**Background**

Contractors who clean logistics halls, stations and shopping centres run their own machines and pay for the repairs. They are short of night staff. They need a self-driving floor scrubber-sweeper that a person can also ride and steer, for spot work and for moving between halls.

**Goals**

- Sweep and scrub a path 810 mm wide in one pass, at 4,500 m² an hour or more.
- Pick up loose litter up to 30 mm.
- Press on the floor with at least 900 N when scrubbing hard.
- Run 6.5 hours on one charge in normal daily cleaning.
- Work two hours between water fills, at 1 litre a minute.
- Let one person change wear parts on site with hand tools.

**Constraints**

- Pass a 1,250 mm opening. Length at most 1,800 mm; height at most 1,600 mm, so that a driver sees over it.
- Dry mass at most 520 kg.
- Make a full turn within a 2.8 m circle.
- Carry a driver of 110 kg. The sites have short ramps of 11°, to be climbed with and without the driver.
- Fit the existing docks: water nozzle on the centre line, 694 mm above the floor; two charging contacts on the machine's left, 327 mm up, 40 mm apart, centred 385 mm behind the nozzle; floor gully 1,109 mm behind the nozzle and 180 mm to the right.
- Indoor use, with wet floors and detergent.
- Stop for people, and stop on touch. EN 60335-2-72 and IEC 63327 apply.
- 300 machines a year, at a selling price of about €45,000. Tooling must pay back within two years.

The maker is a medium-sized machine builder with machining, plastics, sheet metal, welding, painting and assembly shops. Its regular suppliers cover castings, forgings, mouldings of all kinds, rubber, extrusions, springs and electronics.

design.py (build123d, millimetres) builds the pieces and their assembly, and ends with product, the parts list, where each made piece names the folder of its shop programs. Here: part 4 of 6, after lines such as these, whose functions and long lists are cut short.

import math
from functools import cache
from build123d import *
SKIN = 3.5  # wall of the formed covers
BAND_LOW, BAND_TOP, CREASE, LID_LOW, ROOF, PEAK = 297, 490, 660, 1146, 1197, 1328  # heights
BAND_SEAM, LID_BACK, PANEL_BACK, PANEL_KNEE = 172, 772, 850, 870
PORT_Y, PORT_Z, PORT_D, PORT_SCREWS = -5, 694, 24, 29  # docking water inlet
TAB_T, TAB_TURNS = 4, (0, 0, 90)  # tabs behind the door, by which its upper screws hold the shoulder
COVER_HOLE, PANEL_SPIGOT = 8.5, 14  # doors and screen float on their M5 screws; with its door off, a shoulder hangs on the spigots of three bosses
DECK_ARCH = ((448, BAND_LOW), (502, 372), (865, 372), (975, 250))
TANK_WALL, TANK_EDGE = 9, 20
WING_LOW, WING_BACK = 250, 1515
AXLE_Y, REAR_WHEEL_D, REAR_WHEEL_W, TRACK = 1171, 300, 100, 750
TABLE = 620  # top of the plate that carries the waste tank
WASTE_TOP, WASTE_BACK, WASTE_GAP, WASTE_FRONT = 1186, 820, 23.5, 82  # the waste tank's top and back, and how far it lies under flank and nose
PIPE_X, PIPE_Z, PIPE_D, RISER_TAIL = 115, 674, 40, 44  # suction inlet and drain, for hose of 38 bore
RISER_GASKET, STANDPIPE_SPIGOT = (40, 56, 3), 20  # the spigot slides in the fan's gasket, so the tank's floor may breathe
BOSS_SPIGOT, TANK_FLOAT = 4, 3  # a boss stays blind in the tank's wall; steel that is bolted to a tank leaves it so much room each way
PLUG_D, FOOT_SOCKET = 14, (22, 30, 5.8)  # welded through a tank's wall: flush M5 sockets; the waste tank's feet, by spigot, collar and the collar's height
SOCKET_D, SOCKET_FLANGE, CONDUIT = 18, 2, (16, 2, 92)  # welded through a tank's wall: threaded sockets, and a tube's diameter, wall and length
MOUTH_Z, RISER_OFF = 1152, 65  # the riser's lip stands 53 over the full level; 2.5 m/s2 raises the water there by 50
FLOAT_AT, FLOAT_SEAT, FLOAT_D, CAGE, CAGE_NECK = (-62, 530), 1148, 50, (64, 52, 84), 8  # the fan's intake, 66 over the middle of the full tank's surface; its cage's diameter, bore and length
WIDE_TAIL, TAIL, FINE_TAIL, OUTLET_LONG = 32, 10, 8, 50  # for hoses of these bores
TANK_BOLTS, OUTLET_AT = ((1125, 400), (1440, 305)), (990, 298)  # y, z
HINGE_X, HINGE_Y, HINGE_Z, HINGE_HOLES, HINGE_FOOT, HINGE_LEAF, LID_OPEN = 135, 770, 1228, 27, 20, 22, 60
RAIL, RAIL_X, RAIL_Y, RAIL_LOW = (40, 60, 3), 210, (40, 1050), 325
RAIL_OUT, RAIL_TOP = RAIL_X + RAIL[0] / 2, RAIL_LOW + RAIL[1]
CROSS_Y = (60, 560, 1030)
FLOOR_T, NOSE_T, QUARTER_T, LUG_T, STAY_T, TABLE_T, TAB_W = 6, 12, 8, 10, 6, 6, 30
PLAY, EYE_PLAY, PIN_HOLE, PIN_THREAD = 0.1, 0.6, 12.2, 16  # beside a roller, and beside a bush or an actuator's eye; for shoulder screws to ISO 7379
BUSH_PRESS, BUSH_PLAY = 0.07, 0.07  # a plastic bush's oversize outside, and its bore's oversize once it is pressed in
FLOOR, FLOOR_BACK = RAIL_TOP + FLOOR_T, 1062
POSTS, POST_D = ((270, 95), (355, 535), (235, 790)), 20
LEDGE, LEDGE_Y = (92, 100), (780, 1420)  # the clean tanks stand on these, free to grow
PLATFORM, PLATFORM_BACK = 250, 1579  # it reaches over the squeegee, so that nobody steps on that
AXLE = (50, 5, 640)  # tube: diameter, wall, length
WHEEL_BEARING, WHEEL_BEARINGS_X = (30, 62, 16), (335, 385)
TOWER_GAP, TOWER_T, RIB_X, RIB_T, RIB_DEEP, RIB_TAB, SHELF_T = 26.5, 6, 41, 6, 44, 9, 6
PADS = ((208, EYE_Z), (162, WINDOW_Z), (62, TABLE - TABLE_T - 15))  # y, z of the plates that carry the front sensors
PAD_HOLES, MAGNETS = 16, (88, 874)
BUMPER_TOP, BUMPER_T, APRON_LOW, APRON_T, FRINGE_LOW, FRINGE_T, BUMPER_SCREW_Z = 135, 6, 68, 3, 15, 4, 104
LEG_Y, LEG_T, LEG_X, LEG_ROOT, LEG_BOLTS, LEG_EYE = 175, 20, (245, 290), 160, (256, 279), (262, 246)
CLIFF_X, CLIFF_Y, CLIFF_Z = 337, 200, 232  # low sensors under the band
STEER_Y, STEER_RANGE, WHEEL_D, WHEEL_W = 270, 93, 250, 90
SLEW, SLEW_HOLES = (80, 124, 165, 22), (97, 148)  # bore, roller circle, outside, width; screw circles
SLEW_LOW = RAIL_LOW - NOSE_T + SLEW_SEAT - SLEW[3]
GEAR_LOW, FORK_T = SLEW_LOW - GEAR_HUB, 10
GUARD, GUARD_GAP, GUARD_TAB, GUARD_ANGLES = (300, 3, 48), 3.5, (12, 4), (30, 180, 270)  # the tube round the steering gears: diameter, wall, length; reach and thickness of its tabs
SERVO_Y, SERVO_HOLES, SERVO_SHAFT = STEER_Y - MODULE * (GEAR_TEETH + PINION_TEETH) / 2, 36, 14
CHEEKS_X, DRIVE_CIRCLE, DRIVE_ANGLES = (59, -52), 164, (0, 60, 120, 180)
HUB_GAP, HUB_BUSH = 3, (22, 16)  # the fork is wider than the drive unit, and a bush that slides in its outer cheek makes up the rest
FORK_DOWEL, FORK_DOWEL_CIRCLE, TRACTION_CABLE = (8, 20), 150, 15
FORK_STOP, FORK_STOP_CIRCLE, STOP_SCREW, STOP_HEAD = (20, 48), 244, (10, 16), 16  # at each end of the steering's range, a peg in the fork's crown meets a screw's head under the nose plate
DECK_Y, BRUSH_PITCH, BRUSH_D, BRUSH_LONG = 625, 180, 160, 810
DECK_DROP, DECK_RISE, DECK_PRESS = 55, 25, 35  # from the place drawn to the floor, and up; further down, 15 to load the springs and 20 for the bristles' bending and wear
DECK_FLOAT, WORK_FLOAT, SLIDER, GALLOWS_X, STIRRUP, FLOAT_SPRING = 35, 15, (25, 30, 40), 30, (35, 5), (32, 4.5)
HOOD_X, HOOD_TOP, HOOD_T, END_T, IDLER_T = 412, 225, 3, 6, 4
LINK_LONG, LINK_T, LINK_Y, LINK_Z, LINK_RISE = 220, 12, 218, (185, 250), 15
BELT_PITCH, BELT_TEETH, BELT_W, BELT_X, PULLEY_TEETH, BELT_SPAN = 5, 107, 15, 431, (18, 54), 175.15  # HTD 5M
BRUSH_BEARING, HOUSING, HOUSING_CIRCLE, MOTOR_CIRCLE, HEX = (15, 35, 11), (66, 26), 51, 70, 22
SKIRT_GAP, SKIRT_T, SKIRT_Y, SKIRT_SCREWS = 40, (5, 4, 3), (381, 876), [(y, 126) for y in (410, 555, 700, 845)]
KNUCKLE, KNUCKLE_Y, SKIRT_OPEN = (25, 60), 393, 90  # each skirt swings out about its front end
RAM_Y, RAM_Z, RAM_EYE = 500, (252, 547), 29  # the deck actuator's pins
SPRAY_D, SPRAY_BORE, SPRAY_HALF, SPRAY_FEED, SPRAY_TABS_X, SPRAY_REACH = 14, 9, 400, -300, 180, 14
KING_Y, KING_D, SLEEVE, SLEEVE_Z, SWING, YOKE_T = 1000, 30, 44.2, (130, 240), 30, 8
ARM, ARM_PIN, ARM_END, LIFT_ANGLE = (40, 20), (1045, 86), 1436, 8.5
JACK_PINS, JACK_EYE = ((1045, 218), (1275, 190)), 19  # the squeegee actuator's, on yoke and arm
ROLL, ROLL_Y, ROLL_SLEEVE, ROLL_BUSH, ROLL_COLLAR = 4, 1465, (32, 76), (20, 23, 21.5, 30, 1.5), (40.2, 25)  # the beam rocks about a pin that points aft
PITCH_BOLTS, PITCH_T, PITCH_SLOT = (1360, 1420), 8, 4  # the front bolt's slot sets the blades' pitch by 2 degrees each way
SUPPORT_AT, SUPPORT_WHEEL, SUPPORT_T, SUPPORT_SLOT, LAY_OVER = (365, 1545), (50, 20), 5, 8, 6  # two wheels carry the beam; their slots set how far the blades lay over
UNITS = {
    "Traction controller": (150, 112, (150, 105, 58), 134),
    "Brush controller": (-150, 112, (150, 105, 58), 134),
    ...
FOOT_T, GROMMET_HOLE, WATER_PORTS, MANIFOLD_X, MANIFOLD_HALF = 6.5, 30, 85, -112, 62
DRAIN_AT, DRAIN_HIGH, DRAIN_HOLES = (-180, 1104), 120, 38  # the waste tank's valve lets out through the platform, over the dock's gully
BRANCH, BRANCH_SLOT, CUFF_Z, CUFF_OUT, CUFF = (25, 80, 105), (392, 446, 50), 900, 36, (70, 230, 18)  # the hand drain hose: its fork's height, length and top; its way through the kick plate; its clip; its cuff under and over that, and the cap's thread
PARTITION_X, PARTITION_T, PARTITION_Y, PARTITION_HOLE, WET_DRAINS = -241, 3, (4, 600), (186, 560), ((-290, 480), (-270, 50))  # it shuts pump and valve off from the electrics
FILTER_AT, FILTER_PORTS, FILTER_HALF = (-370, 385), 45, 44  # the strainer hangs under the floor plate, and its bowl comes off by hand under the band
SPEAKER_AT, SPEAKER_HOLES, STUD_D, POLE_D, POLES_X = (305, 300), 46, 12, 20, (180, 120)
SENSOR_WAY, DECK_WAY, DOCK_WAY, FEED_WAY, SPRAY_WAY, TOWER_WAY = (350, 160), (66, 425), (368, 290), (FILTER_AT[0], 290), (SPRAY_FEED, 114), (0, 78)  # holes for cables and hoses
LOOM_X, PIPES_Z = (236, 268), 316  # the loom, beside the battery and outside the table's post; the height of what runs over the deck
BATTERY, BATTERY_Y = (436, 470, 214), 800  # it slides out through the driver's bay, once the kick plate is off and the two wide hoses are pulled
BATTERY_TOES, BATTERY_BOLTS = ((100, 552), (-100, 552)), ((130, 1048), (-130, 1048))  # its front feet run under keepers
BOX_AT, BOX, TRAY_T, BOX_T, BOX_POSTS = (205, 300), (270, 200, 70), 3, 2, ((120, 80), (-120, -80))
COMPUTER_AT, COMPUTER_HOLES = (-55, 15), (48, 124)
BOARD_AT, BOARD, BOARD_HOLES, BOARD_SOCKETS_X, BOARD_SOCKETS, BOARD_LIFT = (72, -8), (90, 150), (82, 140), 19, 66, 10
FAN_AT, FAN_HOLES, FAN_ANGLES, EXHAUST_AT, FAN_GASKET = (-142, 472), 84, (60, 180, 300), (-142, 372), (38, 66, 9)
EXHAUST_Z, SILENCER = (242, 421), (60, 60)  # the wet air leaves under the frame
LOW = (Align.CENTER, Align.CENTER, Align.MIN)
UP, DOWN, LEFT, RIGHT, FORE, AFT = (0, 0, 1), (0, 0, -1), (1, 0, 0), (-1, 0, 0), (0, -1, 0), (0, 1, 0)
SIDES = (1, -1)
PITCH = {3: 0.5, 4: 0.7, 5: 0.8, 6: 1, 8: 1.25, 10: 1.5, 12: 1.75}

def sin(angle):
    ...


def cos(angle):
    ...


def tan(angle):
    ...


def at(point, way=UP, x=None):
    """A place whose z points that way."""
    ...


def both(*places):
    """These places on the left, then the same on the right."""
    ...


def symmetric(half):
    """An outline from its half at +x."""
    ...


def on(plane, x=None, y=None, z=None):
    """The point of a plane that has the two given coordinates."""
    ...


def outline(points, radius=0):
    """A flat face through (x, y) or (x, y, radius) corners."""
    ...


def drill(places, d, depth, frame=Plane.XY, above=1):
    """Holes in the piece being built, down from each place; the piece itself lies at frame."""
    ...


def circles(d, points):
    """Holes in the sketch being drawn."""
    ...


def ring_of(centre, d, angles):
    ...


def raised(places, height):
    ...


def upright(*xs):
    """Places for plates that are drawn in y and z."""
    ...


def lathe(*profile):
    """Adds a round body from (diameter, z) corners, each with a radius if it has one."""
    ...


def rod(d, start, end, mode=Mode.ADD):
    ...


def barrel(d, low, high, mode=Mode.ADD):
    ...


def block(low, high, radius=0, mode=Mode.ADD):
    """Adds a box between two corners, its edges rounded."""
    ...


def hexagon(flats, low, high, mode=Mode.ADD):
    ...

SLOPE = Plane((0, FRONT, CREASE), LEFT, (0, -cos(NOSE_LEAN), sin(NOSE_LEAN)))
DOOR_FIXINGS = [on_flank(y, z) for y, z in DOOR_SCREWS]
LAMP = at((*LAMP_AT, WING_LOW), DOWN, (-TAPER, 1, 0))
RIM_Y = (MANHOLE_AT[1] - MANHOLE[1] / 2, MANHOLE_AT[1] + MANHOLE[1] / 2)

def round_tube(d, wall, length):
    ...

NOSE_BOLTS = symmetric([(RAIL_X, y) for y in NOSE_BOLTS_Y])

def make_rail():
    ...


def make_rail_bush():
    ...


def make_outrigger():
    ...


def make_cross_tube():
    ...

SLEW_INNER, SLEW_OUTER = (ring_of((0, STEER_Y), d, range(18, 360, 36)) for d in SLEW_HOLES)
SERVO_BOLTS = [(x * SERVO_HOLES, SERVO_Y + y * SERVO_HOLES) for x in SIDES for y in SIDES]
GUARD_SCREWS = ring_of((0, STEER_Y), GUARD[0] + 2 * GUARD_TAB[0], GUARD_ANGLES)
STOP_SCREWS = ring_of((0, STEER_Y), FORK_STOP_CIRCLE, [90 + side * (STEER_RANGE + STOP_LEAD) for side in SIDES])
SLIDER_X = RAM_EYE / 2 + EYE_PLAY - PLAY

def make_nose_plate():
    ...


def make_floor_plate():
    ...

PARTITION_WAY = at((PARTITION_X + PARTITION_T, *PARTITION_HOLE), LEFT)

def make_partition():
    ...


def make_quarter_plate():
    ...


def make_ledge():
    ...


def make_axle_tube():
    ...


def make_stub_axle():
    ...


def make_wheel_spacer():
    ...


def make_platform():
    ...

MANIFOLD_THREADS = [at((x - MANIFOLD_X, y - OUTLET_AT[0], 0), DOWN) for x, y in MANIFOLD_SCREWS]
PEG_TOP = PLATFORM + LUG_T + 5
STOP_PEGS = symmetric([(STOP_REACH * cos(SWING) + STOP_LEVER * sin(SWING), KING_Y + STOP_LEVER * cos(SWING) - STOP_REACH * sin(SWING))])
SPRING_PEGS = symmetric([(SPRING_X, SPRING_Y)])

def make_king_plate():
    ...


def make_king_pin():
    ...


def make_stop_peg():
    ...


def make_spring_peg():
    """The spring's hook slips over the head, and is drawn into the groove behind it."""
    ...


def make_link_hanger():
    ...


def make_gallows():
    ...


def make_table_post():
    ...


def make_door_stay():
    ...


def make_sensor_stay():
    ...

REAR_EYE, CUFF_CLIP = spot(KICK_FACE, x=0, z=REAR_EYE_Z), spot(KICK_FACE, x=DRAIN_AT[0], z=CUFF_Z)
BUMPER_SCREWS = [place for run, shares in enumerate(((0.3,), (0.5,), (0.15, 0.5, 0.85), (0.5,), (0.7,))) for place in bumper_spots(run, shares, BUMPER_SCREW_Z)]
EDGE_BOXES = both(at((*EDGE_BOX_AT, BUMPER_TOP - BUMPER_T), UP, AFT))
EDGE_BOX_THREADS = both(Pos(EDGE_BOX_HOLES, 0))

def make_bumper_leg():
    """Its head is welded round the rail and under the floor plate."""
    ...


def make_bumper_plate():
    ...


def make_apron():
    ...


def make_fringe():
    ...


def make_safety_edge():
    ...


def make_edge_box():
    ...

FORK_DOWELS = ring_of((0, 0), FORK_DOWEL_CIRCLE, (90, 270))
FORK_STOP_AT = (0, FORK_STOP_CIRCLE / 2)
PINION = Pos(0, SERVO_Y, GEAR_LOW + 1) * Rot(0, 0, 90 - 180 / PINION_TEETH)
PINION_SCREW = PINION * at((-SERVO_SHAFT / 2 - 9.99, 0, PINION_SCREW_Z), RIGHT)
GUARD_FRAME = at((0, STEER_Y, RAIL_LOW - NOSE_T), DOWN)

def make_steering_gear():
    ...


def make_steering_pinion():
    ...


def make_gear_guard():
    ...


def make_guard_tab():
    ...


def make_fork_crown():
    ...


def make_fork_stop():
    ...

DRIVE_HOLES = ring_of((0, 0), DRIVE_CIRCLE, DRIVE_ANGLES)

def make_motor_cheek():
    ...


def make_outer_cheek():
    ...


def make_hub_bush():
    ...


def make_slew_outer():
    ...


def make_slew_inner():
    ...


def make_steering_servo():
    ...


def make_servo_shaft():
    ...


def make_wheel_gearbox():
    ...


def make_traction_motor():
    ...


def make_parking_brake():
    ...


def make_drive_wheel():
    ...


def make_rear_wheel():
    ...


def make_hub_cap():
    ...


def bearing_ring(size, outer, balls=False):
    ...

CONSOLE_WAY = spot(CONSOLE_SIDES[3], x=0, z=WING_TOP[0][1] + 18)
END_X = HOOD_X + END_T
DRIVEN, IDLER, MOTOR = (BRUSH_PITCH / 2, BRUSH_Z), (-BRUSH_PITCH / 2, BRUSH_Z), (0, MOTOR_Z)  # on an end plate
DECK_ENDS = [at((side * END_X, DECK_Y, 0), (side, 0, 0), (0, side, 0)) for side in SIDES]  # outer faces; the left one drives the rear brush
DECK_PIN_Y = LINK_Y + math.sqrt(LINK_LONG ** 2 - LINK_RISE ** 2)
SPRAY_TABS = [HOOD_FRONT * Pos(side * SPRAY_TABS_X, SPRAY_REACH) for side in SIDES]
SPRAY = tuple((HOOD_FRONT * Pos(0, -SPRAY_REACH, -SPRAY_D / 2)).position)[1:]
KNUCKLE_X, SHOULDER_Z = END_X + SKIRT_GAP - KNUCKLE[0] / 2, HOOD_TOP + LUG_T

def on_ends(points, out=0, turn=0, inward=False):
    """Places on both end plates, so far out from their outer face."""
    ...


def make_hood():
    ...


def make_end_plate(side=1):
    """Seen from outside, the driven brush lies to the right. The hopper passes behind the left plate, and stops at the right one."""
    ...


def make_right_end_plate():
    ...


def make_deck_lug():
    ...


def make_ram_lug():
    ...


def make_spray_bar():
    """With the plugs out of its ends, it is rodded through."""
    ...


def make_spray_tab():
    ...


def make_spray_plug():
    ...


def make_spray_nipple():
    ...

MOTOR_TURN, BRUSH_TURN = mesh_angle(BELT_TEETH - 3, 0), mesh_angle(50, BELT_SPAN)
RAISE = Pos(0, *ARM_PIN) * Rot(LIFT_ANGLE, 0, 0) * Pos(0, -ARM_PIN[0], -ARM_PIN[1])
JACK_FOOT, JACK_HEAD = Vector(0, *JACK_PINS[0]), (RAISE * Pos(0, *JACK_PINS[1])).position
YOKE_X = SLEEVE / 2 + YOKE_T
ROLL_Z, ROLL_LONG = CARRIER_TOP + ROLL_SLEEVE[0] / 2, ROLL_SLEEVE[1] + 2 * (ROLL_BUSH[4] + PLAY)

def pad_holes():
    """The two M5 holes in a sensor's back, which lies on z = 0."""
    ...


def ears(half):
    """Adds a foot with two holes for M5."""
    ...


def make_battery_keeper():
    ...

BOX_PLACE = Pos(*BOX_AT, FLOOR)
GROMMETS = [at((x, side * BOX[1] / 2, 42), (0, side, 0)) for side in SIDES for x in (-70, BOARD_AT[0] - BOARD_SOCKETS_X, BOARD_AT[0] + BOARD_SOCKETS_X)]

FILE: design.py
def make_filter():
    with BuildPart() as strainer:
        block((-24, -12, 0), (24, 12, 34), 2)
        lathe((0, 30), (50, 30), (50, 62), (46, 62), (44, 130, 8), (0, 130))  # head and bowl
        block((-12, 20, FILTER_PORTS - 3), (12, 42, FILTER_PORTS + 3), 2)  # shut-off
        for d, mode in ((TAIL, Mode.ADD), (TAIL - 3, Mode.SUBTRACT)):
            rod(d, (-FILTER_HALF, 0, FILTER_PORTS), (FILTER_HALF, 0, FILTER_PORTS), mode)
        pad_holes()
    return strainer.part


def make_manifold():
    """Its wide bore levels both tanks; the pump's feed, the dock's filling hose and a drain cock branch off it."""
    z = OUTLET_AT[1] - PLATFORM - LUG_T
    with BuildPart() as manifold:
        block((-68, -24, 0), (68, 12, 12))
        block((-36, -20, 0), (36, 20, z + 20))
        rod(24, (0, 0, z), (0, -52, z))
        rod(16, (0, -40, z), (0, -40, z - 30))
        block((-3, -58, z - 22), (3, -52, z + 8))
        for wall, mode in ((0, Mode.ADD), (1.5, Mode.SUBTRACT)):
            rod(WIDE_TAIL - 2 * wall, (-MANIFOLD_HALF, 0, z), (MANIFOLD_HALF, 0, z), mode)
            for side, d in zip(SIDES, (FINE_TAIL, TAIL)):
                rod(d - 2.2 * wall, (side * 25, 0, z), (side * 25, -40, z), mode)
        drill(MANIFOLD_THREADS, 5, 12)
    return manifold.part


def make_drain_valve():
    with BuildPart() as valve:
        ears(DRAIN_HOLES)
        lathe((0, -30), (38, -30), (38, 0), (60, 0), (60, DRAIN_HIGH - 34, 6), (38, DRAIN_HIGH - 34), (38, DRAIN_HIGH), (0, DRAIN_HIGH))
        with Locations(Rot(0, 0, -25)):
            with Locations((30, 0, 50)):
                Box(50, 14, 20)
        block((48, -42, 22), (108, 10, 78), 5)  # gear motor
        Hole(16)
    return valve.part


BRANCH_FORK = at((0, 0, BRANCH[0]), (0, 1, 1))


def make_drain_branch():
    _, long, top = BRANCH
    with BuildPart() as branch:
        lathe((0, -25), (46, -25), (46, 4), (PIPE_D, 8), (PIPE_D, top - 30), (38, top - 30), (38, top), (0, top))
        for d, mode in ((38, Mode.ADD), (32, Mode.SUBTRACT)):
            rod(d, BRANCH_FORK.position, (BRANCH_FORK * Pos(0, 0, long)).position, mode)
        barrel(34, 0, top, Mode.SUBTRACT)
        barrel(38, -25, 0, Mode.SUBTRACT)
    return branch.part


def make_drain_cuff():
    low, high, _ = CUFF
    with BuildPart() as cuff:
        lathe((34, -low), (38, -low), (38, 30 - low), (PIPE_D, 30 - low), (PIPE_D, 10), (46, 10), (46, 16), (PIPE_D, 16), (PIPE_D, high), (34, high))
    return cuff.part


def make_drain_cap():
    with BuildPart() as cap:
        lathe((0, 0), (PIPE_D, 0), (PIPE_D, -CUFF[2]), (48, -CUFF[2]), (48, 5, 3), (0, 5))
    return cap.part


def make_cuff_clip():
    r = PIPE_D / 2
    with BuildPart() as clip:
        block((-22, -10, 0), (22, 10, 12))
        block((-8, -10, 0), (8, 10, CUFF_OUT))
        for d, mode in ((PIPE_D + 5, Mode.ADD), (PIPE_D, Mode.SUBTRACT)):
            rod(d, (0, -10, CUFF_OUT), (0, 10, CUFF_OUT), mode)
        mouth = outline(symmetric([(r - 0.7, CUFF_OUT), (r - 0.7, CUFF_OUT + 6), (r + 4, CUFF_OUT + 14), (r + 4, CUFF_OUT + 30)]))
        extrude(Plane.XZ * mouth, amount=10, both=True, mode=Mode.SUBTRACT)
        pad_holes()
    return clip.part


def make_fan():
    with BuildPart() as fan:
        lathe((PIPE_D + 6, 0), (146, 0, 4), (146, -72, 8), (92, -78), (88, -165, 10), (0, -165), (0, -110), (10.1, -110), (10.1, -66), (136, -66), (136, -14), (PIPE_D + 6, -14))
        with BuildSketch():
            with PolarLocations(FAN_HOLES - 8, 3, FAN_ANGLES[0]):
                SlotCenterToCenter(16, 18)
            circles(5.5, ring_of((0, 0), 2 * FAN_HOLES, FAN_ANGLES))
        extrude(amount=-8.5)
        y = EXHAUST_AT[1] - FAN_AT[1]
        for d, start, mode in ((PIPE_D, -68.5, Mode.ADD), (PIPE_D - 6, -50, Mode.SUBTRACT)):
            block((-d / 2 - 2, y - d / 2 - 2, -44 - d / 2), (d / 2 + 2, y + d / 2 + 2, d / 2 - 40), 8, mode)  # exhaust elbow
            rod(d, (0, start, -42), (0, y, -42), mode)
            rod(d, (0, y, -50), (0, y, -95), mode)
    return fan.part


def make_exhaust_stub():
    return round_tube(PIPE_D, 2, EXHAUST_Z[1] - EXHAUST_Z[0])


def make_silencer():
    d, long = SILENCER
    with BuildPart() as silencer:
        lathe((PIPE_D + 1, 18), (PIPE_D, 17), (PIPE_D, 0), (PIPE_D - 4, 0), (PIPE_D - 4, 18 - long), (d, 18 - long, 5), (d, 0, 5), (PIPE_D + 7, 0), (PIPE_D + 7, 18))
    return silencer.part


def make_conduit():
    return round_tube(*CONDUIT)


def make_impeller():
    with BuildPart() as impeller:
        lathe((0, -110), (10, -110), (10, -60), (126, -60), (126, -57), (20, -57), (14, -40), (0, -40))
        with Locations((0, 0, -57)), PolarLocations(42, 9):
            Box(40, 1.5, 34, rotation=(0, 0, 30), align=LOW)
    return impeller.part


FLOAT_REST = FLOAT_SEAT - CAGE[2] + 3 + FLOAT_D / 2
FLOAT_TRAVEL = FLOAT_SEAT - math.sqrt(FLOAT_D ** 2 - (PIPE_D - 6) ** 2) / 2 - FLOAT_REST


def make_standpipe():
    """It rises from the fan to a flat head under the manhole. The head's only opening is the seat in its underside, which the rising ball shuts."""
    (x, y), seat, bore = (a - b for a, b in zip(FLOAT_AT, FAN_AT)), FLOAT_SEAT - TABLE, PIPE_D - 6
    with BuildPart() as pipe:
        lathe((bore, -STANDPIPE_SPIGOT), (PIPE_D - 4, -STANDPIPE_SPIGOT), (PIPE_D, 4 - STANDPIPE_SPIGOT), (PIPE_D, TANK_WALL), (56, TANK_WALL), (56, 15), (bore, 15))
        with BuildLine(Plane.YZ) as path:
            FilletPolyline((0, 15), (0, 200), (y, 320), (y, seat), radius=100)
        with BuildSketch(Plane.XY.offset(15)):
            Circle(PIPE_D / 2)
            Circle(bore / 2, mode=Mode.SUBTRACT)
        sweep(path=path.line)
        for wall, mode in ((0, Mode.ADD), (3, Mode.SUBTRACT)):
            with BuildSketch(Plane.XY.offset(seat + wall)):
                SlotCenterPoint((x / 2, y), (x, y), 70 - 2 * wall)
            extrude(amount=24 - 2 * wall, mode=mode)
        drill([Pos(0, y, seat + 3), Pos(x, y, seat + 3)], bore, 3)
        for d, mode in ((CAGE[1], Mode.ADD), (CAGE[1] - 5, Mode.SUBTRACT)):
            rod(d, (x, y, seat - CAGE_NECK), (x, y, seat), mode)  # the cage screws onto this neck
    return pipe.part


def make_demister():
    d, bore, long = CAGE
    with BuildPart() as cage:
        lathe((0, -long), (d, -long), (d, 0), (bore, 0), (bore, 3 - long), (0, 3 - long))
        with Locations((0, 0, 3 - long)), PolarLocations((d + bore) / 4, 12):
            Box(d - bore, 8, long - 3 - CAGE_NECK - 1, align=LOW, mode=Mode.SUBTRACT)
    return cage.part


def make_float_ball():
    with BuildPart() as ball:
        Sphere(FLOAT_D / 2)
    return ball.part


def make_riser():
    """A nut draws its flange and gasket against the tank's rear wall; it rises to the roof, and turns forward to the basket."""
    top, z = PIPE_Z - MOUTH_Z, -RISER_OFF
    with BuildPart() as riser:
        barrel(RISER_GASKET[1], -TANK_WALL - 8, -TANK_WALL - 0.85 * RISER_GASKET[2])
        barrel(38, 0, RISER_TAIL)
        for d, mode in ((PIPE_D, Mode.ADD), (PIPE_D - 6, Mode.SUBTRACT)):
            for y in (0, top):
                with Locations((0, y, z)):
                    Box(d + 2, d + 2, d + 2, mode=mode)  # elbow
            barrel(d, z, 14 if mode == Mode.ADD else RISER_TAIL, mode)
            rod(d, (0, 0, z), (0, top, z), mode)
            rod(d, (0, top, z), (0, top, RIM_Y[1] - WASTE_BACK), mode)
    return riser.part


def hose_tail(d, hole, long):
    with BuildPart() as tail:
        lathe((d - 3, -TANK_WALL), (hole, -TANK_WALL), (hole, 0), (hole + 12, 0), (hole + 12, 4), (d, 4), (d, long - 2), (d - 1, long), (d - 3, long))
    return tail.part


def make_water_inlet():
    with BuildPart() as inlet:
        with BuildSketch(Plane.XY.offset(-SKIN)):
            SlotCenterToCenter(2 * PORT_SCREWS, 12)
            Circle(16)
            circles(4, symmetric([(PORT_SCREWS, 0)]))
        extrude(amount=-8)
        lathe((0, -30), (FINE_TAIL, -30), (FINE_TAIL, -11), (PORT_D - 0.4, -11), (PORT_D - 0.4, 3, 1), (0, 3))
        Hole(FINE_TAIL / 2 - 1)
    return inlet.part


def make_filler_cap():
    with BuildPart() as cap:
        lathe((0, 0), (44, 0), (44, -14), (48, -14), (51, -10), (51, 0), (68, 0), (68, 10, 4), (0, 10))
    return cap.part


def weld_boss(d, high, thread, spigot=0):
    with BuildPart() as stud:
        lathe((0, -BOSS_SPIGOT), (12, -BOSS_SPIGOT), (12, 0), (d, 0), (d - 2, high), (0, high))
        if spigot:
            barrel(PANEL_SPIGOT, high, high + spigot)
        barrel(thread, high + spigot - 14, high + spigot, Mode.SUBTRACT)
    return stud.part


def make_foot_socket():
    """Its collar stands in a hole of the table and takes the surge of the water."""
    d, collar, high = FOOT_SOCKET
    with BuildPart() as anchor:
        lathe((0, -18), (d - 2, -18), (d, -16), (d, 0), (collar, 0), (collar, high - 1), (collar - 2, high), (0, high))
        barrel(8, high - 19, high, Mode.SUBTRACT)
    return anchor.part


def make_weld_socket():
    """Blind, so that the tank stays tight."""
    with BuildPart() as anchor:
        lathe((0, -16), (SOCKET_D - 2, -16), (SOCKET_D, -14), (SOCKET_D, 0), (28, 0), (28, SOCKET_FLANGE), (0, SOCKET_FLANGE))
        barrel(6, SOCKET_FLANGE - 14, SOCKET_FLANGE, Mode.SUBTRACT)
    return anchor.part


def make_hinge_base():
    """The lid's hinge turns about x."""
    foot = WASTE_TOP + SOCKET_FLANGE - HINGE_Z
    with BuildPart() as base:
        with BuildSketch(Plane.YZ):
            add(outline([(5, foot), (28, foot), (28, foot + 6), (14, foot + 6), (14, 14, 12), (-14, 14, 12), (-14, -14, 8), (5, -22)]))
        extrude(amount=36, both=True)
        block((-18.2, -20, -26), (18.2, 20, 20), mode=Mode.SUBTRACT)
        rod(10, (-20, 0, 0), (20, 0, 0))
        drill(both(Pos(HINGE_HOLES, HINGE_FOOT, foot + 6)), 6.6, 6)
    return base.part


def make_hinge_leaf():
    foot = ROOF - HINGE_Z
    with BuildPart() as leaf:
        with BuildSketch(Plane.YZ):
            add(outline([(-34, foot), (-4, foot), (14, -8, 8), (14, 14, 12), (-14, 14, 12), (-34, -14, 8)]))
            circles(10.05, [(0, 0)])
        extrude(amount=18, both=True)
        drill(both(at((10, -HINGE_LEAF, foot), DOWN)), 5, 14)
    return leaf.part


# ================================================================ standard parts
HEADS = {
    "ISO4762": {3: (5.5, 3, 2.5), 5: (8.5, 5, 4), 6: (10, 6, 5), 8: (13, 8, 6), 10: (16, 10, 8)},
    "ISO7380": {4: (7.6, 2.2, 2.5), 5: (9.5, 2.75, 3), 6: (10.5, 3.3, 4)},
}
FLANGES = {4: 9.4, 5: 11.8, 6: 13.6}  # ISO 7380-2


@cache
def make_screw(standard, d, long):
    wide, high, key = HEADS[standard][d]
    crown = [(wide, 0.9 * high), (0.9 * wide, high)] if standard == "ISO4762" else [(wide, 0.15 * high), (0.8 * wide, 0.62 * high), (0.5 * wide, high)]
    with BuildPart() as screw:
        lathe((0, -long), (d - 1, -long), (d, 0.5 - long), (d, 0), (wide, 0), *crown, (0, high))
        hexagon(key, 0.4 * high, high, Mode.SUBTRACT)
    return screw.part


def make_flanged_screw(d, long):
    with BuildPart() as screw:
        add(make_screw("ISO7380", d, long))
        barrel(FLANGES[d], 0, d / 5)
    return screw.part


def make_nut(d, flats, high, collar=0):
    with BuildPart() as nut:
        hexagon(flats, 0, high)
        if collar:
            lathe((0, high), (flats - 1, high), (flats - 3.2, high + collar), (0, high + collar))
        Hole(d / 2)
    return nut.part


def make_countersunk_screw():
    with BuildPart() as screw:
        lathe((0, -16), (5, -16), (6, -15.5), (6, -3.72), (13.44, 0), (0, 0))
        hexagon(4, -2.5, 0, Mode.SUBTRACT)
    return screw.part


def make_panel_nut():
    with BuildPart() as nut:
        hexagon(19, 0, 4)
        Hole(8)
    return nut.part


def make_clinch_standoff():
    with BuildPart() as standoff:
        Cylinder(2.1, BOARD_LIFT, align=LOW)
        Hole(1.5)
    return standoff.part


def make_insert():
    with BuildPart() as insert:
        lathe((0, -14), (PLUG_D - 2, -14), (PLUG_D, -12), (PLUG_D, 0), (0, 0))
        barrel(5, -11, 0, Mode.SUBTRACT)
    return insert.part


def make_magnet():
    with BuildPart() as magnet:
        Cylinder(8, TOWER_GAP - SKIN, align=LOW)
    return magnet.part


def make_set_screw():
    with BuildPart() as screw:
        barrel(5, -10, 0)
        hexagon(2.5, -3, 0, Mode.SUBTRACT)
    return screw.part


def make_dowel(d, long):
    with BuildPart() as dowel:
        lathe((0, 0), (d - 0.8, 0), (d, 1.5), (d, long - 1.5), (d - 0.8, long), (0, long))
    return dowel.part


def make_shoulder_screw(long):
    """ISO 7379: a shoulder of 12 on a thread M10."""
    end = -long - 2 * PLAY
    with BuildPart() as screw:
        lathe((0, end - PIN_THREAD), (10, end - PIN_THREAD), (10, end), (11.96, end), (11.96, 0), (18, 0), (18, 8), (16, 9), (0, 9))
        hexagon(6, 4, 9, Mode.SUBTRACT)
    return screw.part


def make_standoff(d, long, flats, stud):
    with BuildPart() as standoff:
        hexagon(flats, 0, long)
        barrel(d, -stud, 0)
        barrel(d, long - min(long - 2, 13), long, Mode.SUBTRACT)
    return standoff.part


def make_washer(bore, d, t):
    with BuildPart() as washer:
        Cylinder(d / 2, t, align=LOW)
        Hole(bore / 2)
    return washer.part


def make_flange_nut():
    with BuildPart() as nut:
        barrel(14, 0, 1.2)
        hexagon(10, 1.2, 6)
        Hole(3)
    return nut.part


def make_bush(bore, d, long, flange, t):
    """The flange lies on z = 0 and the sleeve, which is sold oversize for an H7 hole, points down. Its bore closes to E10 as it is pressed in."""
    inside, outside = bore + BUSH_PRESS + BUSH_PLAY, d + BUSH_PRESS
    with BuildPart() as bush:
        lathe((inside, t - long), (d - 0.6, t - long), (outside, t + 0.6 - long), (outside, 0), (flange, 0), (flange, t), (inside, t))
    return bush.part


# ================================================================ the list of pieces
STEEL, INOX, SHEET_ALU, ALU, GUM = "mild steel S235", "stainless steel 304", "aluminium 5052-H32", "aluminium 6061-T6", "rubber NR"
POWDER, ZINC, BRIGHT = "black paint", "zinc steel", "stainless steel"
CLIP_NAME = "P-clip {} mm, band 12 wide, rubber-lined steel, M5"
WHITE, GREY, SLATE, BLACK, CYAN, YELLOW = (f"{colour} plastic" for colour in ("#dfe1ea", "#a9a9ad", "#4b4d59", "#1b1b1d", "#6fe6f5", "#f0cd12"))
RED = "#e8555c rubber"
PIECES, PLACES = {}, {}  # by kind, and by copy
HERE = [Location()]


def copies(name, part, places, entry):
    PIECES[name] = entry
    PLACES.update({f"{name}-{k + 1}": Location(place) if isinstance(place, Plane) else place for k, place in enumerate(places)})
    return [PLACES[copy] * part for copy in each(name)]


def made(name, part, material, finish, places, **more):
    return copies(name, part, places, {"folder": name.lower().replace(" ", "_"), "material": material, "finish": finish, **more})


def bought(name, part, sold_as, material, finish, grams, places, **more):
    return copies(name, part, places, {"bought": sold_as, "material": material, "finish": finish, "grams": grams, **more})


def standard(name, part, size, places):
    return copies(name, part, places, {"bought": size})


def caps(name, d, long, places):
    return standard(name, make_screw("ISO4762", d, long), f"ISO4762 M{d}x{long}", places)


def buttons(name, d, long, places):
    return standard(name, make_screw("ISO7380", d, long), f"ISO7380 M{d}x{long}", places)


def threads(places, d, depth, male=False, pitch=None):
    """A thread down from each place."""
    ends = [[list(p.position) for p in (place, place * Pos(0, 0, -depth))] for place in places]
    return [{"male": male, "d": d, "pitch": pitch or PITCH[d], "from": a, "to": b} for a, b in ends]


def flanged(name, d, long, places):
    """Screws on plastics and over slots; their patch locks them, so they need little preload."""
    return bought(name, make_flanged_screw(d, long), f"flanged button screw M{d} x {long}, ISO 7380-2, with locking patch", INOX, BRIGHT, d - 2, places, threads=threads(HERE, d, long, True))


def pins(name, long, places):
    return bought(name, make_shoulder_screw(long), f"shoulder screw 12 x {long}, M10, ISO 7379, 12.9, zinc flake", "alloy steel 42CrMo4", ZINC, 22 + long, places, threads=threads([Pos(0, 0, -long - 2 * PLAY)], 10, PIN_THREAD, True))


def lock_nuts(name, long, places):
    """They seat on the shoulders of the pins at these places."""
    return standard(name, make_nut(10, 16, 8.4, 3), "ISO7040 M10", beneath(places, long + 2 * PLAY))


def sockets(name, places):
    return bought(name, make_weld_socket(), "spin-weld socket 18, blind, with brass thread M6", "HDPE", GREY, 9, places, threads=threads([Pos(0, 0, SOCKET_FLANGE)], 6, 14))


def standoffs(name, d, long, stud, places):
    both_ends = threads(HERE, d, stud, True) + threads([Pos(0, 0, long)], d, 13)
    return bought(name, make_standoff(d, long, 2 * d - 2, stud), f"hexagon standoff M{d} x {long}, male and female", INOX, BRIGHT, round(d * long / 10), places, threads=both_ends)


def washers(name, size, places):
    return bought(name, make_washer(*size), "large washer {} x {} x {}".format(*size), INOX, BRIGHT, round(size[1] ** 2 * size[2] / 175), places)


def bushes(name, size, places):
    return bought(name, make_bush(*size), "flanged plain bush {} x {} x {}, flange {}, plastic".format(*size), "acetal (POM)", SLATE, size[0] // 6, places)


def each(*kinds, side=0):
    """The copies of these kinds; with a side, those on the left (1) or right (-1)."""
    return [copy for kind in kinds for copy, place in PLACES.items() if kind in (copy, copy.rpartition("-")[0]) and place.position.X * side >= 0]


def level(points, z, way=UP):
    return [at((x, y, z), way) for x, y in points]


def sideways(x, points, way=1):
    """Places on both sides at these y, z, pointing out (1) or in (-1)."""
    return [at((side * x, y, z), (side * way, 0, 0)) for side in SIDES for y, z in points]


def astride(eye, y=0, z=0):
    """Places for the two plates that take an actuator's eye between them."""
    return [at((x, y, z), LEFT) for x in (eye / 2 + EYE_PLAY, -eye / 2 - EYE_PLAY - LUG_T)]


def within(frames, places):
    return [frame * place for frame in frames for place in places]


def beneath(places, depth):
    return [place * Pos(0, 0, -depth) * Rot(180, 0, 0) for place in places]


def joined(how, kinds, *hosts, side=0):
    """Joins each copy of these kinds to the nearest copy of each host; a host may be a choice of kinds."""
    nearest = lambda copy, host: min(each(host) if isinstance(host, str) else each(*host), key=lambda other: (PLACES[other].position - PLACES[copy].position).length)
    return [[copy, nearest(copy, host), how] for copy in each(*kinds, side=side) for host in hosts]


def put(*kinds, way=None, travel=60, side=0):
    """A step for each kind and direction: from this way, from each copy's own side (OUTSIDE), or down its own axis."""
    steps = {}
    for kind in kinds:
        for copy in each(kind, side=side):
            place = PLACES[copy]
            start = (math.copysign(1, place.position.X), 0, 0) if way == OUTSIDE else way or Plane(place).z_dir
            steps.setdefault((kind, *(round(v, 5) + 0.0 for v in start)), []).append(copy)
    return [{"put": names, "from": start, "travel": travel} for (_, *start), names in steps.items()]


def led(names, *path):
    """Copies that go in together; path is their moves from their place outward."""
    return [{"put": each(*names), "path": [list(move) for move in path]}]


def unit(names, way, travel=60):
    return led(names, Vector(way) * travel)


def group(name, steps, *path):
    """What is built aside and then brought in."""
    return [{"group": name, "steps": steps}, {"put": [f"@{name}"], "path": [list(move) for move in path]}]


def joint(name, on_body, moves, point, axis, kind="hinge", **more):
    return {"name": name, "type": kind, "on": on_body, "moves": moves, "at": list(point), "axis": list(axis), **more}


def cable(d, *corners, finish="black rubber"):
    """A cable with a round bend at each corner; a corner that isn't on the frame ends in its body's name."""
    points, riders = [Vector(*tuple(c)[:3]) for c in corners], [(*c, "frame")[3] for c in corners]
    ways = [(b - a).normalized() for a, b in zip(points, points[1:])]
    wanted = [0, *(5 * d * tan(a.get_angle(b) / 2) for a, b in zip(ways, ways[1:])), 0]
    room = [0.98 * (b - a).length / max(u + v, 1) for a, b, u, v in zip(points, points[1:], wanted, wanted[1:])]
    hangs = [a != b and share < 1.5 for a, b, share in zip(riders, riders[1:], room)]  # between two bodies, two bends close together are one free loop
    through = [(0, 0, ways[0])]
    for k in range(1, len(ways)):
        reach = wanted[k] * min(1, room[k - 1], room[k])
        through += [(k, end, ways[leg]) for end, leg in ((-reach, k - 1), (reach, k)) if not hangs[leg]] if reach > 0.5 else [(k, 0, ways[k])]
    return {"d": d, "finish": finish, "through": [[riders[k], list(points[k] + way * reach), list(way)] for k, reach, way in [*through, (-1, 0, ways[-1])]]}


def strand(hole, k, *heights):
    """Points of the k-th cable in a hole: nine lie in a ring, and one in its middle."""
    return [(hole * Pos(*ring_of((0, 0), 16 * (k < 9), [40 * k])[0], z)).position for z in heights]


def socket(n, k):
    """The k-th cable through the tray's n-th grommet, from outside to its socket on the computer or the board."""
    grommet = BOX_PLACE * GROMMETS[n]
    way = Plane(grommet).z_dir.Y
    if n % 3 == 0:
        return strand(grommet, k, 24, way * COMPUTER_AT[1] + 54 - BOX[1] / 2)
    outside, over = strand(grommet, k, 24, way * BOARD_AT[1] + BOARD_SOCKETS - BOX[1] / 2)
    return [outside, over, (over.X, over.Y, FLOOR + BOARD_LIFT + 2)]


def stud(name, x, y=0, rise=45):
    """A cable's way down to a terminal on top of a unit."""
    left, back, (_, _, high), _ = UNITS[name]
    return [(left + x, back + y, FLOOR + high + up) for up in (rise, 0)]


def down_tower(k, z):
    """From this height down between the tower's ribs, and under the table to the computer."""
    x = {0: -22, 1: -16, 2: -10, 3: 10, 4: 16, 9: -28}[k]
    return [*(on(SLOPE.offset(6 - WASTE_FRONT), x=x, z=height) for height in (z, 640)), (x, 100, 580), (90 + x, 150, 560), *socket(3, k)]


def past_battery(k, y):
    """The k-th cable of the loom that runs forward from this y, to the left of the battery and clear of its way out."""
    z = 596 - 5 * k
    return [*([(LOOM_X[0], y, z), (LOOM_X[0], 842, z)] if y > PANEL_BACK else []), (LOOM_X[1] + 8 * (y < PANEL_BACK), 812 if y > PANEL_BACK else y, z), (LOOM_X[1], 530, z)]


def to_tray(n, k, place, y):
    """Along the loom and down into the tray."""
    loom = past_battery(place, y)
    return [*loom, (*tuple(socket(n, k)[0])[:2], loom[-1][2]), *socket(n, k)]


def from_bay(n, k, place):
    """From behind the kick plate, over the hoses to the loom."""
    y = 1096 + 2 * place
    return [(LOOM_X[0], y, 730), *to_tray(n, k, place, y)]


def under_frame(k):
    """From the king plate forward over the deck, and up through the floor plate."""
    x, y = DECK_WAY[0] + (0, -7, 7)[k], DECK_WAY[1] - (7, 4, 4)[k]
    return [(x, 946, 240), (x, 946, PIPES_Z), (x, y, PIPES_Z), (x, y, 414 + 5 * k), (200, 425, 414 + 5 * k)]


def from_wet_side(k):
    return strand(PARTITION_WAY, 2 * k, -25, 25)


def from_console(k):
    """Out of the console, and down between the tanks."""
    inside, outside = strand(CONSOLE_WAY, 2 * k, -25, 17)
    return [inside, outside, (outside.X, 838, 760 - 6 * k), (LOOM_X[1] + 8, 838, 720 - 6 * k)]


OUTSIDE = "outside"
RAIL_Z = RAIL_LOW + RAIL[1] / 2
AXLE_AT = [(AXLE_Y, REAR_WHEEL_D / 2)]
WHEEL_SEATS = [place for x in WHEEL_BEARINGS_X for place in sideways(x, AXLE_AT)]
HUB = at((0, STEER_Y, WHEEL_D / 2), LEFT)
LINK_X = RAIL_OUT + LUG_T + EYE_PLAY + 1
LINK_PINS = [*((LINK_Y, z) for z in LINK_Z), *((DECK_PIN_Y, z + LINK_RISE) for z in LINK_Z)]
LINKS = [at((x, LINK_Y, z), LEFT, (0, DECK_PIN_Y - LINK_Y, LINK_RISE)) for x in (LINK_X, -LINK_X - LINK_T) for z in LINK_Z]
RAM, JACK = at((0, RAM_Y, RAM_Z[1]), DOWN), at(JACK_FOOT, JACK_HEAD - JACK_FOOT)
RAM_PINS, FLOAT_PINS = [at((RAM_EYE / 2 + EYE_PLAY + LUG_T, RAM_Y, RAM_Z[0]), LEFT)], [at((-SLIDER_X - SLIDER[2] - STIRRUP[1] - PLAY, RAM_Y, RAM_Z[1]), RIGHT)]
YOKE_PINS, ARM_PINS = [at((YOKE_X, *p), LEFT) for p in (ARM_PIN, JACK_PINS[0])], [at(JACK_HEAD + Vector(JACK_EYE / 2 + EYE_PLAY + LUG_T, 0), LEFT)]
ROLL_AXIS, PITCH_X = RAISE * at((0, ROLL_Y, ROLL_Z), AFT), ROLL_COLLAR[0] / 2 + PITCH_T
PITCH_SCREWS = [RAISE * at((PITCH_X, y, ARM_PIN[1]), LEFT) for y in PITCH_BOLTS]
SUPPORTS = within([RAISE], both(at((*SUPPORT_AT, LAY_OVER + SUPPORT_WHEEL[0] / 2), LEFT)))
DOOR_PLACES = both(*DOOR_FIXINGS[:len(TAB_TURNS)]), both(*DOOR_FIXINGS[len(TAB_TURNS):])
BRUSHES = on_ends([DRIVEN], -END_X, BRUSH_TURN)
DRIVE_SHAFTS, IDLER_SHAFTS = raised(BRUSHES, HOOD_X - 2 * BRUSH_BEARING[2]), beneath(BRUSHES, END_X - 2 * BRUSH_BEARING[2])
SHAFTS = DRIVE_SHAFTS + IDLER_SHAFTS
SHAFT_ENDS = raised(BRUSHES, BELT_X + 9) + beneath(BRUSHES, END_X)
SKIRT_X = [END_X + SKIRT_GAP + sum(SKIRT_T[:k]) for k in range(4)]
KNUCKLES = level(symmetric([(KNUCKLE_X, KNUCKLE_Y)]), HOOD_TOP - KNUCKLE[1] - 2 * PLAY)
SENSOR_PADS = [at((0, y, z), FORE) for y, z in PADS]
LOW_SENSORS = both(at((CLIFF_X, CLIFF_Y, CLIFF_Z), FORE))
PAD_SCREWS = both(Pos(PAD_HOLES, 0))
PAD_THREADS = threads(beneath(PAD_SCREWS, 0), 5, 10)
LAMPS = [LAMP, both(LAMP)[1] * Rot(0, 0, 180)]
HINGES = both(Pos(HINGE_X, HINGE_Y, HINGE_Z))
UNIT = {name: [Pos(x, y, FLOOR)] for name, (x, y, *_) in UNITS.items()}
BOOTS = [*(Pos(stud(name, 22 * k, 30)[1]) for name in ("Traction controller", "Brush controller") for k in range(-2, 3)),
         *(Pos(stud(name, side * 14)[1]) for name in ("Fuse holder", "Contactor", "Second contactor", "Precharge resistor", "Servo fuse", "Brush fuse") for side in SIDES)]
POLES = [at((x, BATTERY_Y - BATTERY[1] / 2 - 16, FLOOR + BATTERY[2] - 40), FORE) for x in POLES_X]
BRANCH_PLACE, CUFF_PLACE = Pos(*DRAIN_AT, PLATFORM + DRAIN_HIGH), CUFF_CLIP * at((0, 0, CUFF_OUT), FORE)

SLEW_UNIT = "crossed roller bearing 80 x 165 x 22, sealed, with mounting holes"
SERVO_UNIT = "servo gear motor 48 V 200 W, planetary 40:1, with its driver, enable input and a multi-turn absolute encoder"
DRIVE_UNIT = "geared wheel motor 48 V 1500 W, 22:1, tyre 250 x 90, with spring brake, its hand release lever, and encoder"
HELM_UNIT = "steer-by-wire sensor 5 V, two Hall channels, with column, ball and needle bearing and friction brake"
MOTOR_UNIT = "brushless motor 48 V 600 W, 1800 rpm, IP65"
RAM_UNIT = f"linear actuator 24 V 60 W, 2500 N, stroke {DECK_RISE + DECK_DROP + DECK_PRESS}, self-locking, with Hall sensor and limit switches"
JACK_UNIT = "linear actuator 24 V 25 W, 1500 N, self-locking, pull only, with adjustable limit switches"  # its rod gives way inward, so the lowered squeegee floats
FAN_UNIT = "brushless wet vacuum motor 48 V 500 W"
HINGE_UNIT = f"torque hinge 2 N m with a stop at {LID_OPEN} degrees"
STOP_UNIT = "emergency stop station, shrouded, 2 NC"
LAMP_UNIT = "LED tail lamp 24 V 3 W"
DOCK_UNIT = "charging contact block, 2 poles, 60 V 60 A"
CONTACTOR = "contactor 80 V 200 A with mirror contact, coil 24 V 10 W with suppressor"
FLOAT_UNIT = "spin-weld standpipe 40 with hollow ball float in a screw-off demister cage"
CUFF_UNIT = "drain hose cuff 38 with screw cap"

if __name__ == "__main__":
    assembly = Compound(children=[
        *made("Floor plate", make_floor_plate(), STEEL, POWDER, [Pos(0, 0, RAIL_TOP)]),  # Floor plate
        *made("Rail", make_rail(), STEEL, POWDER, [at((side * RAIL_X, RAIL_Y[0], RAIL_Z), AFT, RIGHT) for side in SIDES]),  # Rail
        *made("Rail bush", make_rail_bush(), STEEL, POWDER, level(NOSE_BOLTS, RAIL_TOP, DOWN)),  # Rail bush
        *made("Cross tube", make_cross_tube(), STEEL, POWDER, [at((RAIL[0] / 2 - RAIL_X, y, RAIL_Z), LEFT) for y in CROSS_Y]),  # Cross tube
        *made("Outrigger", make_outrigger(), STEEL, POWDER, [at((side * RAIL_OUT, POSTS[1][1], RAIL_Z), (side, 0, 0), (0, side, 0)) for side in SIDES]),  # Outrigger
        *made("Nose plate", make_nose_plate(), STEEL, POWDER, [Pos(0, 0, RAIL_LOW - NOSE_T)]),  # Nose plate

        *caps("Nose bolt", 10, 30, level(NOSE_BOLTS, RAIL_LOW - NOSE_T, DOWN)),  # Nose bolt
        *caps("Fork stop screw", *STOP_SCREW, level(STOP_SCREWS, RAIL_LOW - NOSE_T, DOWN)),  # Fork stop screw
        *made("Quarter plate", make_quarter_plate(), STEEL, POWDER, upright(RAIL_OUT, -RAIL_OUT - QUARTER_T)),  # Quarter plate
        *made("Ledge", make_ledge(), STEEL, POWDER, [at((side * x, y, z - QUARTER_T), UP, (side, 0, 0)) for x, y, z in zip((RAIL_OUT, RAIL_OUT + QUARTER_T), LEDGE_Y, (DECK_ARCH[1][1], WING_LOW)) for side in SIDES]),  # Ledge
        *made("Axle tube", make_axle_tube(), STEEL, POWDER, [at((0, *AXLE_AT[0]), LEFT, DOWN)]),  # Axle tube
        *made("Stub axle", make_stub_axle(), STEEL, POWDER, sideways(AXLE[2] / 2, AXLE_AT)),  # Stub axle
        *made("Platform", make_platform(), STEEL, POWDER, HERE),  # Platform
        *made("King plate", make_king_plate(), STEEL, POWDER, [Pos(0, 0, PLATFORM)]),  # King plate
        *made("King pin", make_king_pin(), STEEL, POWDER, [at((0, KING_Y, PLATFORM), DOWN)]),  # King pin
        *made("Stop peg", make_stop_peg(), STEEL, POWDER, level(STOP_PEGS, PEG_TOP, DOWN)),  # Stop peg
        *made("Spring peg", make_spring_peg(), STEEL, POWDER, level(SPRING_PEGS, PEG_TOP, DOWN)),  # Spring peg
        *made("Link hanger", make_link_hanger(), STEEL, POWDER, upright(RAIL_OUT, -RAIL_OUT - LUG_T)),  # Link hanger
        *made("Gallows", make_gallows(), STEEL, POWDER, upright(GALLOWS_X, -GALLOWS_X - LUG_T)),  # Gallows
        *made("Battery keeper", make_battery_keeper(), STEEL, POWDER, [at((x - LUG_T / 2, y, FLOOR), LEFT) for x, y in BATTERY_TOES]),  # Battery keeper
        *made("Gear guard", make_gear_guard(), STEEL, POWDER, [GUARD_FRAME]),  # Gear guard
        *made("Guard tab", make_guard_tab(), STEEL, POWDER, [at((*point, RAIL_LOW - NOSE_T), DOWN, (-sin(a), cos(a), 0)) for point, a in zip(GUARD_SCREWS, GUARD_ANGLES)]),  # Guard tab
        *caps("Guard screw", 5, 14, level(GUARD_SCREWS, RAIL_LOW - NOSE_T - GUARD_TAB[1], DOWN)),  # Guard screw
        *made("Partition", make_partition(), STEEL, POWDER, upright(PARTITION_X)),  # Partition
        *made("Exhaust stub", make_exhaust_stub(), STEEL, POWDER, [Pos(*EXHAUST_AT, EXHAUST_Z[0])]),  # Exhaust stub
        *made("Table post", make_table_post(), STEEL, POWDER, level(symmetric(POSTS), FLOOR)),  # Table post
        *made("Door stay", make_door_stay(), STEEL, POWDER, both(DOOR_FIXINGS[3] * Pos(0, 0, -SKIN - STAY_T))),  # Door stay
        *made("Sensor stay", make_sensor_stay(), STEEL, POWDER, raised(LOW_SENSORS, -STAY_T)),  # Sensor stay
        *made("Bumper leg", make_bumper_leg(), STEEL, POWDER, [at((0, LEG_Y + side * LEG_T / 2, 0), (0, -side, 0), (side, 0, 0)) for side in SIDES]),  # Bumper leg

        *made("Bumper plate", make_bumper_plate(), STEEL, POWDER, [Pos(0, 0, BUMPER_TOP - BUMPER_T)]),  # Bumper plate
        *made("Apron", make_apron(), STEEL, POWDER, HERE),  # Apron
        *made("Fringe", make_fringe(), "rubber EPDM", "black rubber", HERE),  # Fringe
        *bought("Safety edge", make_safety_edge(), "self-adhesive safety edge 15 x 17, 8k2", "rubber EPDM", "black rubber", 380, HERE),  # Safety edge
        *bought("Edge box", make_edge_box(), "terminal box for a safety edge, IP67, with brass threads M5", "PA6", BLACK, 45, EDGE_BOXES, threads=threads(EDGE_BOX_THREADS, 5, 10)),  # Edge box
        *caps("Edge box screw", 5, 14, within(raised(EDGE_BOXES, BUMPER_T), EDGE_BOX_THREADS)),  # Edge box screw
        *caps("Bumper bolt", 8, 20, level(symmetric([(x, LEG_Y) for x in LEG_BOLTS]), BUMPER_TOP - BUMPER_T, DOWN)),  # Bumper bolt
        *buttons("Fringe screw", 6, 16, BUMPER_SCREWS),  # Fringe screw
        *bought("Fringe nut", make_flange_nut(), "flange nut M6, DIN 6923", INOX, BRIGHT, 3, beneath(BUMPER_SCREWS, APRON_T + FRINGE_T), threads=threads([Pos(0, 0, 6)], 6, 6)),  # Fringe nut

        *bought("Slew outer ring", make_slew_outer(), SLEW_UNIT, "bearing steel 100Cr6", "steel", 1479, [Pos(0, STEER_Y, SLEW_LOW)]),  # Slew outer ring
        *bought("Slew inner ring", make_slew_inner(), SLEW_UNIT, "bearing steel 100Cr6", "steel", 1121, [Pos(0, STEER_Y, SLEW_LOW)], threads=threads(level([(x, y - STEER_Y) for x, y in SLEW_INNER], SLEW[3]), 5, SLEW[3])),  # Slew inner ring
        *caps("Slew screw", 5, 25, level(SLEW_OUTER, SLEW_LOW + 5.4, DOWN)),  # Slew screw
        *made("Steering gear", make_steering_gear(), "steel C45", "blackened steel", [Pos(0, STEER_Y, GEAR_LOW)]),  # Steering gear
        *made("Steering pinion", make_steering_pinion(), "steel C45", "blackened steel", [PINION]),  # Steering pinion
        *standard("Pinion screw", make_set_screw(), "ISO4026 M5x10", [PINION_SCREW]),  # Pinion screw
        *bought("Steering servo", make_steering_servo(), SERVO_UNIT, ALU, BLACK, 2700, [Pos(0, SERVO_Y, RAIL_LOW)]),  # Steering servo
        *bought("Servo shaft", make_servo_shaft(), SERVO_UNIT, "steel C45", "steel", 100, raised([PINION], RAIL_LOW - GEAR_LOW - 1)),  # Servo shaft
        *caps("Servo screw", 6, 20, level(SERVO_BOLTS, RAIL_LOW + 10)),  # Servo screw
        *made("Fork crown", make_fork_crown(), STEEL, POWDER, [Pos(0, STEER_Y, GEAR_LOW - FORK_T)]),  # Fork crown
        *made("Fork stop", make_fork_stop(), STEEL, POWDER, [Pos(0, STEER_Y, GEAR_LOW - FORK_T) * Pos(*FORK_STOP_AT)]),  # Fork stop
        *made("Motor cheek", make_motor_cheek(), STEEL, POWDER, raised([HUB], CHEEKS_X[0])),  # Motor cheek
        *made("Outer cheek", make_outer_cheek(), STEEL, POWDER, raised([HUB], CHEEKS_X[1] - HUB_GAP - FORK_T)),  # Outer cheek
        *caps("Fork screw", 5, 45, level(SLEW_INNER, GEAR_LOW - FORK_T, DOWN)),  # Fork screw
        *standard("Fork dowel", make_dowel(*FORK_DOWEL), "ISO2338 {}x{}".format(*FORK_DOWEL), within([Pos(0, STEER_Y)], level(FORK_DOWELS, GEAR_LOW - FORK_T + 2))),  # Fork dowel
        *bought("Wheel gearbox", make_wheel_gearbox(), DRIVE_UNIT, "cast iron", POWDER, 9500, [HUB], threads=threads(level(DRIVE_HOLES, CHEEKS_X[0]), 8, 13) + threads([at((0, 0, CHEEKS_X[1]), DOWN)], 10, 22)),  # Wheel gearbox
        *bought("Traction motor", make_traction_motor(), DRIVE_UNIT, STEEL, POWDER, 6500, [HUB]),  # Traction motor
        *bought("Parking brake", make_parking_brake(), DRIVE_UNIT, STEEL, ZINC, 900, [HUB]),  # Parking brake
        *bought("Drive wheel", make_drive_wheel(), DRIVE_UNIT, "polyurethane on cast iron", GREY, 6000, [HUB]),  # Drive wheel
        *caps("Drive bolt", 8, 20, within([HUB], level(DRIVE_HOLES, CHEEKS_X[0] + FORK_T))),  # Drive bolt
        *made("Hub bush", make_hub_bush(), INOX, BRIGHT, beneath([HUB], -CHEEKS_X[1])),  # Hub bush
        *caps("Hub bolt", 10, 35, beneath([HUB], HUB_BUSH[1] - CHEEKS_X[1])),  # Hub bolt

        *bought("Rear wheel", make_rear_wheel(), "polyurethane wheel 300 x 100, 800 kg, seats for 6206", "polyurethane on aluminium", GREY, 7000, sideways(TRACK / 2, AXLE_AT)),  # Rear wheel
        *bought("Hub cap", make_hub_cap(), "snap-in wheel cover 250", "PP", GREY, 170, sideways((TRACK + REAR_WHEEL_W) / 2, AXLE_AT)),  # Hub cap
        *bought("Wheel bearing outer", bearing_ring(WHEEL_BEARING, True, True), "ball bearing 6206-2RS, 30 x 62 x 16", "bearing steel 100Cr6", "steel", 130, WHEEL_SEATS),  # Wheel bearing outer
        *bought("Wheel bearing inner", bearing_ring(WHEEL_BEARING, False, True), "ball bearing 6206-2RS, 30 x 62 x 16", "bearing steel 100Cr6", "steel", 70, WHEEL_SEATS),  # Wheel bearing inner
        *made("Wheel spacer", make_wheel_spacer(), STEEL, "steel", sideways(WHEEL_BEARINGS_X[0] + WHEEL_BEARING[2], AXLE_AT)),  # Wheel spacer
        *washers("Axle washer", (11, 34, 3), sideways(WHEEL_BEARINGS_X[1] + WHEEL_BEARING[2], AXLE_AT)),  # Axle washer
        *caps("Axle bolt", 10, 25, sideways(WHEEL_BEARINGS_X[1] + WHEEL_BEARING[2] + 3, AXLE_AT)),  # Axle bolt

        *made("Hood", make_hood(), INOX, POWDER, [Pos(0, DECK_Y)]),  # Hood
        *made("End plate", make_end_plate(), INOX, POWDER, raised(DECK_ENDS[:1], -END_T)),  # End plate
        *made("Right end plate", make_right_end_plate(), INOX, POWDER, raised(DECK_ENDS[1:], -END_T)),  # Right end plate
        *made("Deck lug", make_deck_lug(), INOX, POWDER, upright(RAIL_OUT, -RAIL_OUT - LUG_T)),  # Deck lug
        *made("Ram lug", make_ram_lug(), INOX, POWDER, astride(RAM_EYE, RAM_Y, RAM_Z[0])),  # Ram lug
        *made("Spray bar", make_spray_bar(), INOX, BRIGHT, [at((0, *SPRAY), LEFT)]),  # Spray bar
        *made("Spray nipple", make_spray_nipple(), INOX, BRIGHT, [at((SPRAY_FEED, SPRAY[0] - SPRAY_BORE / 2, SPRAY[1]), FORE)]),  # Spray nipple
        *made("Spray tab", make_spray_tab(), INOX, BRIGHT, SPRAY_TABS),  # Spray tab
        *buttons("Spray screw", 6, 12, raised(SPRAY_TABS, HOOD_T)),  # Spray screw
        *bought("Spray plug", make_spray_plug(), "taper screw plug M10 x 1, DIN 906", "brass C360", "brass", 4, sideways(SPRAY_HALF, [SPRAY]), threads=threads(HERE, 10, 8, True, 1)),  # Spray plug
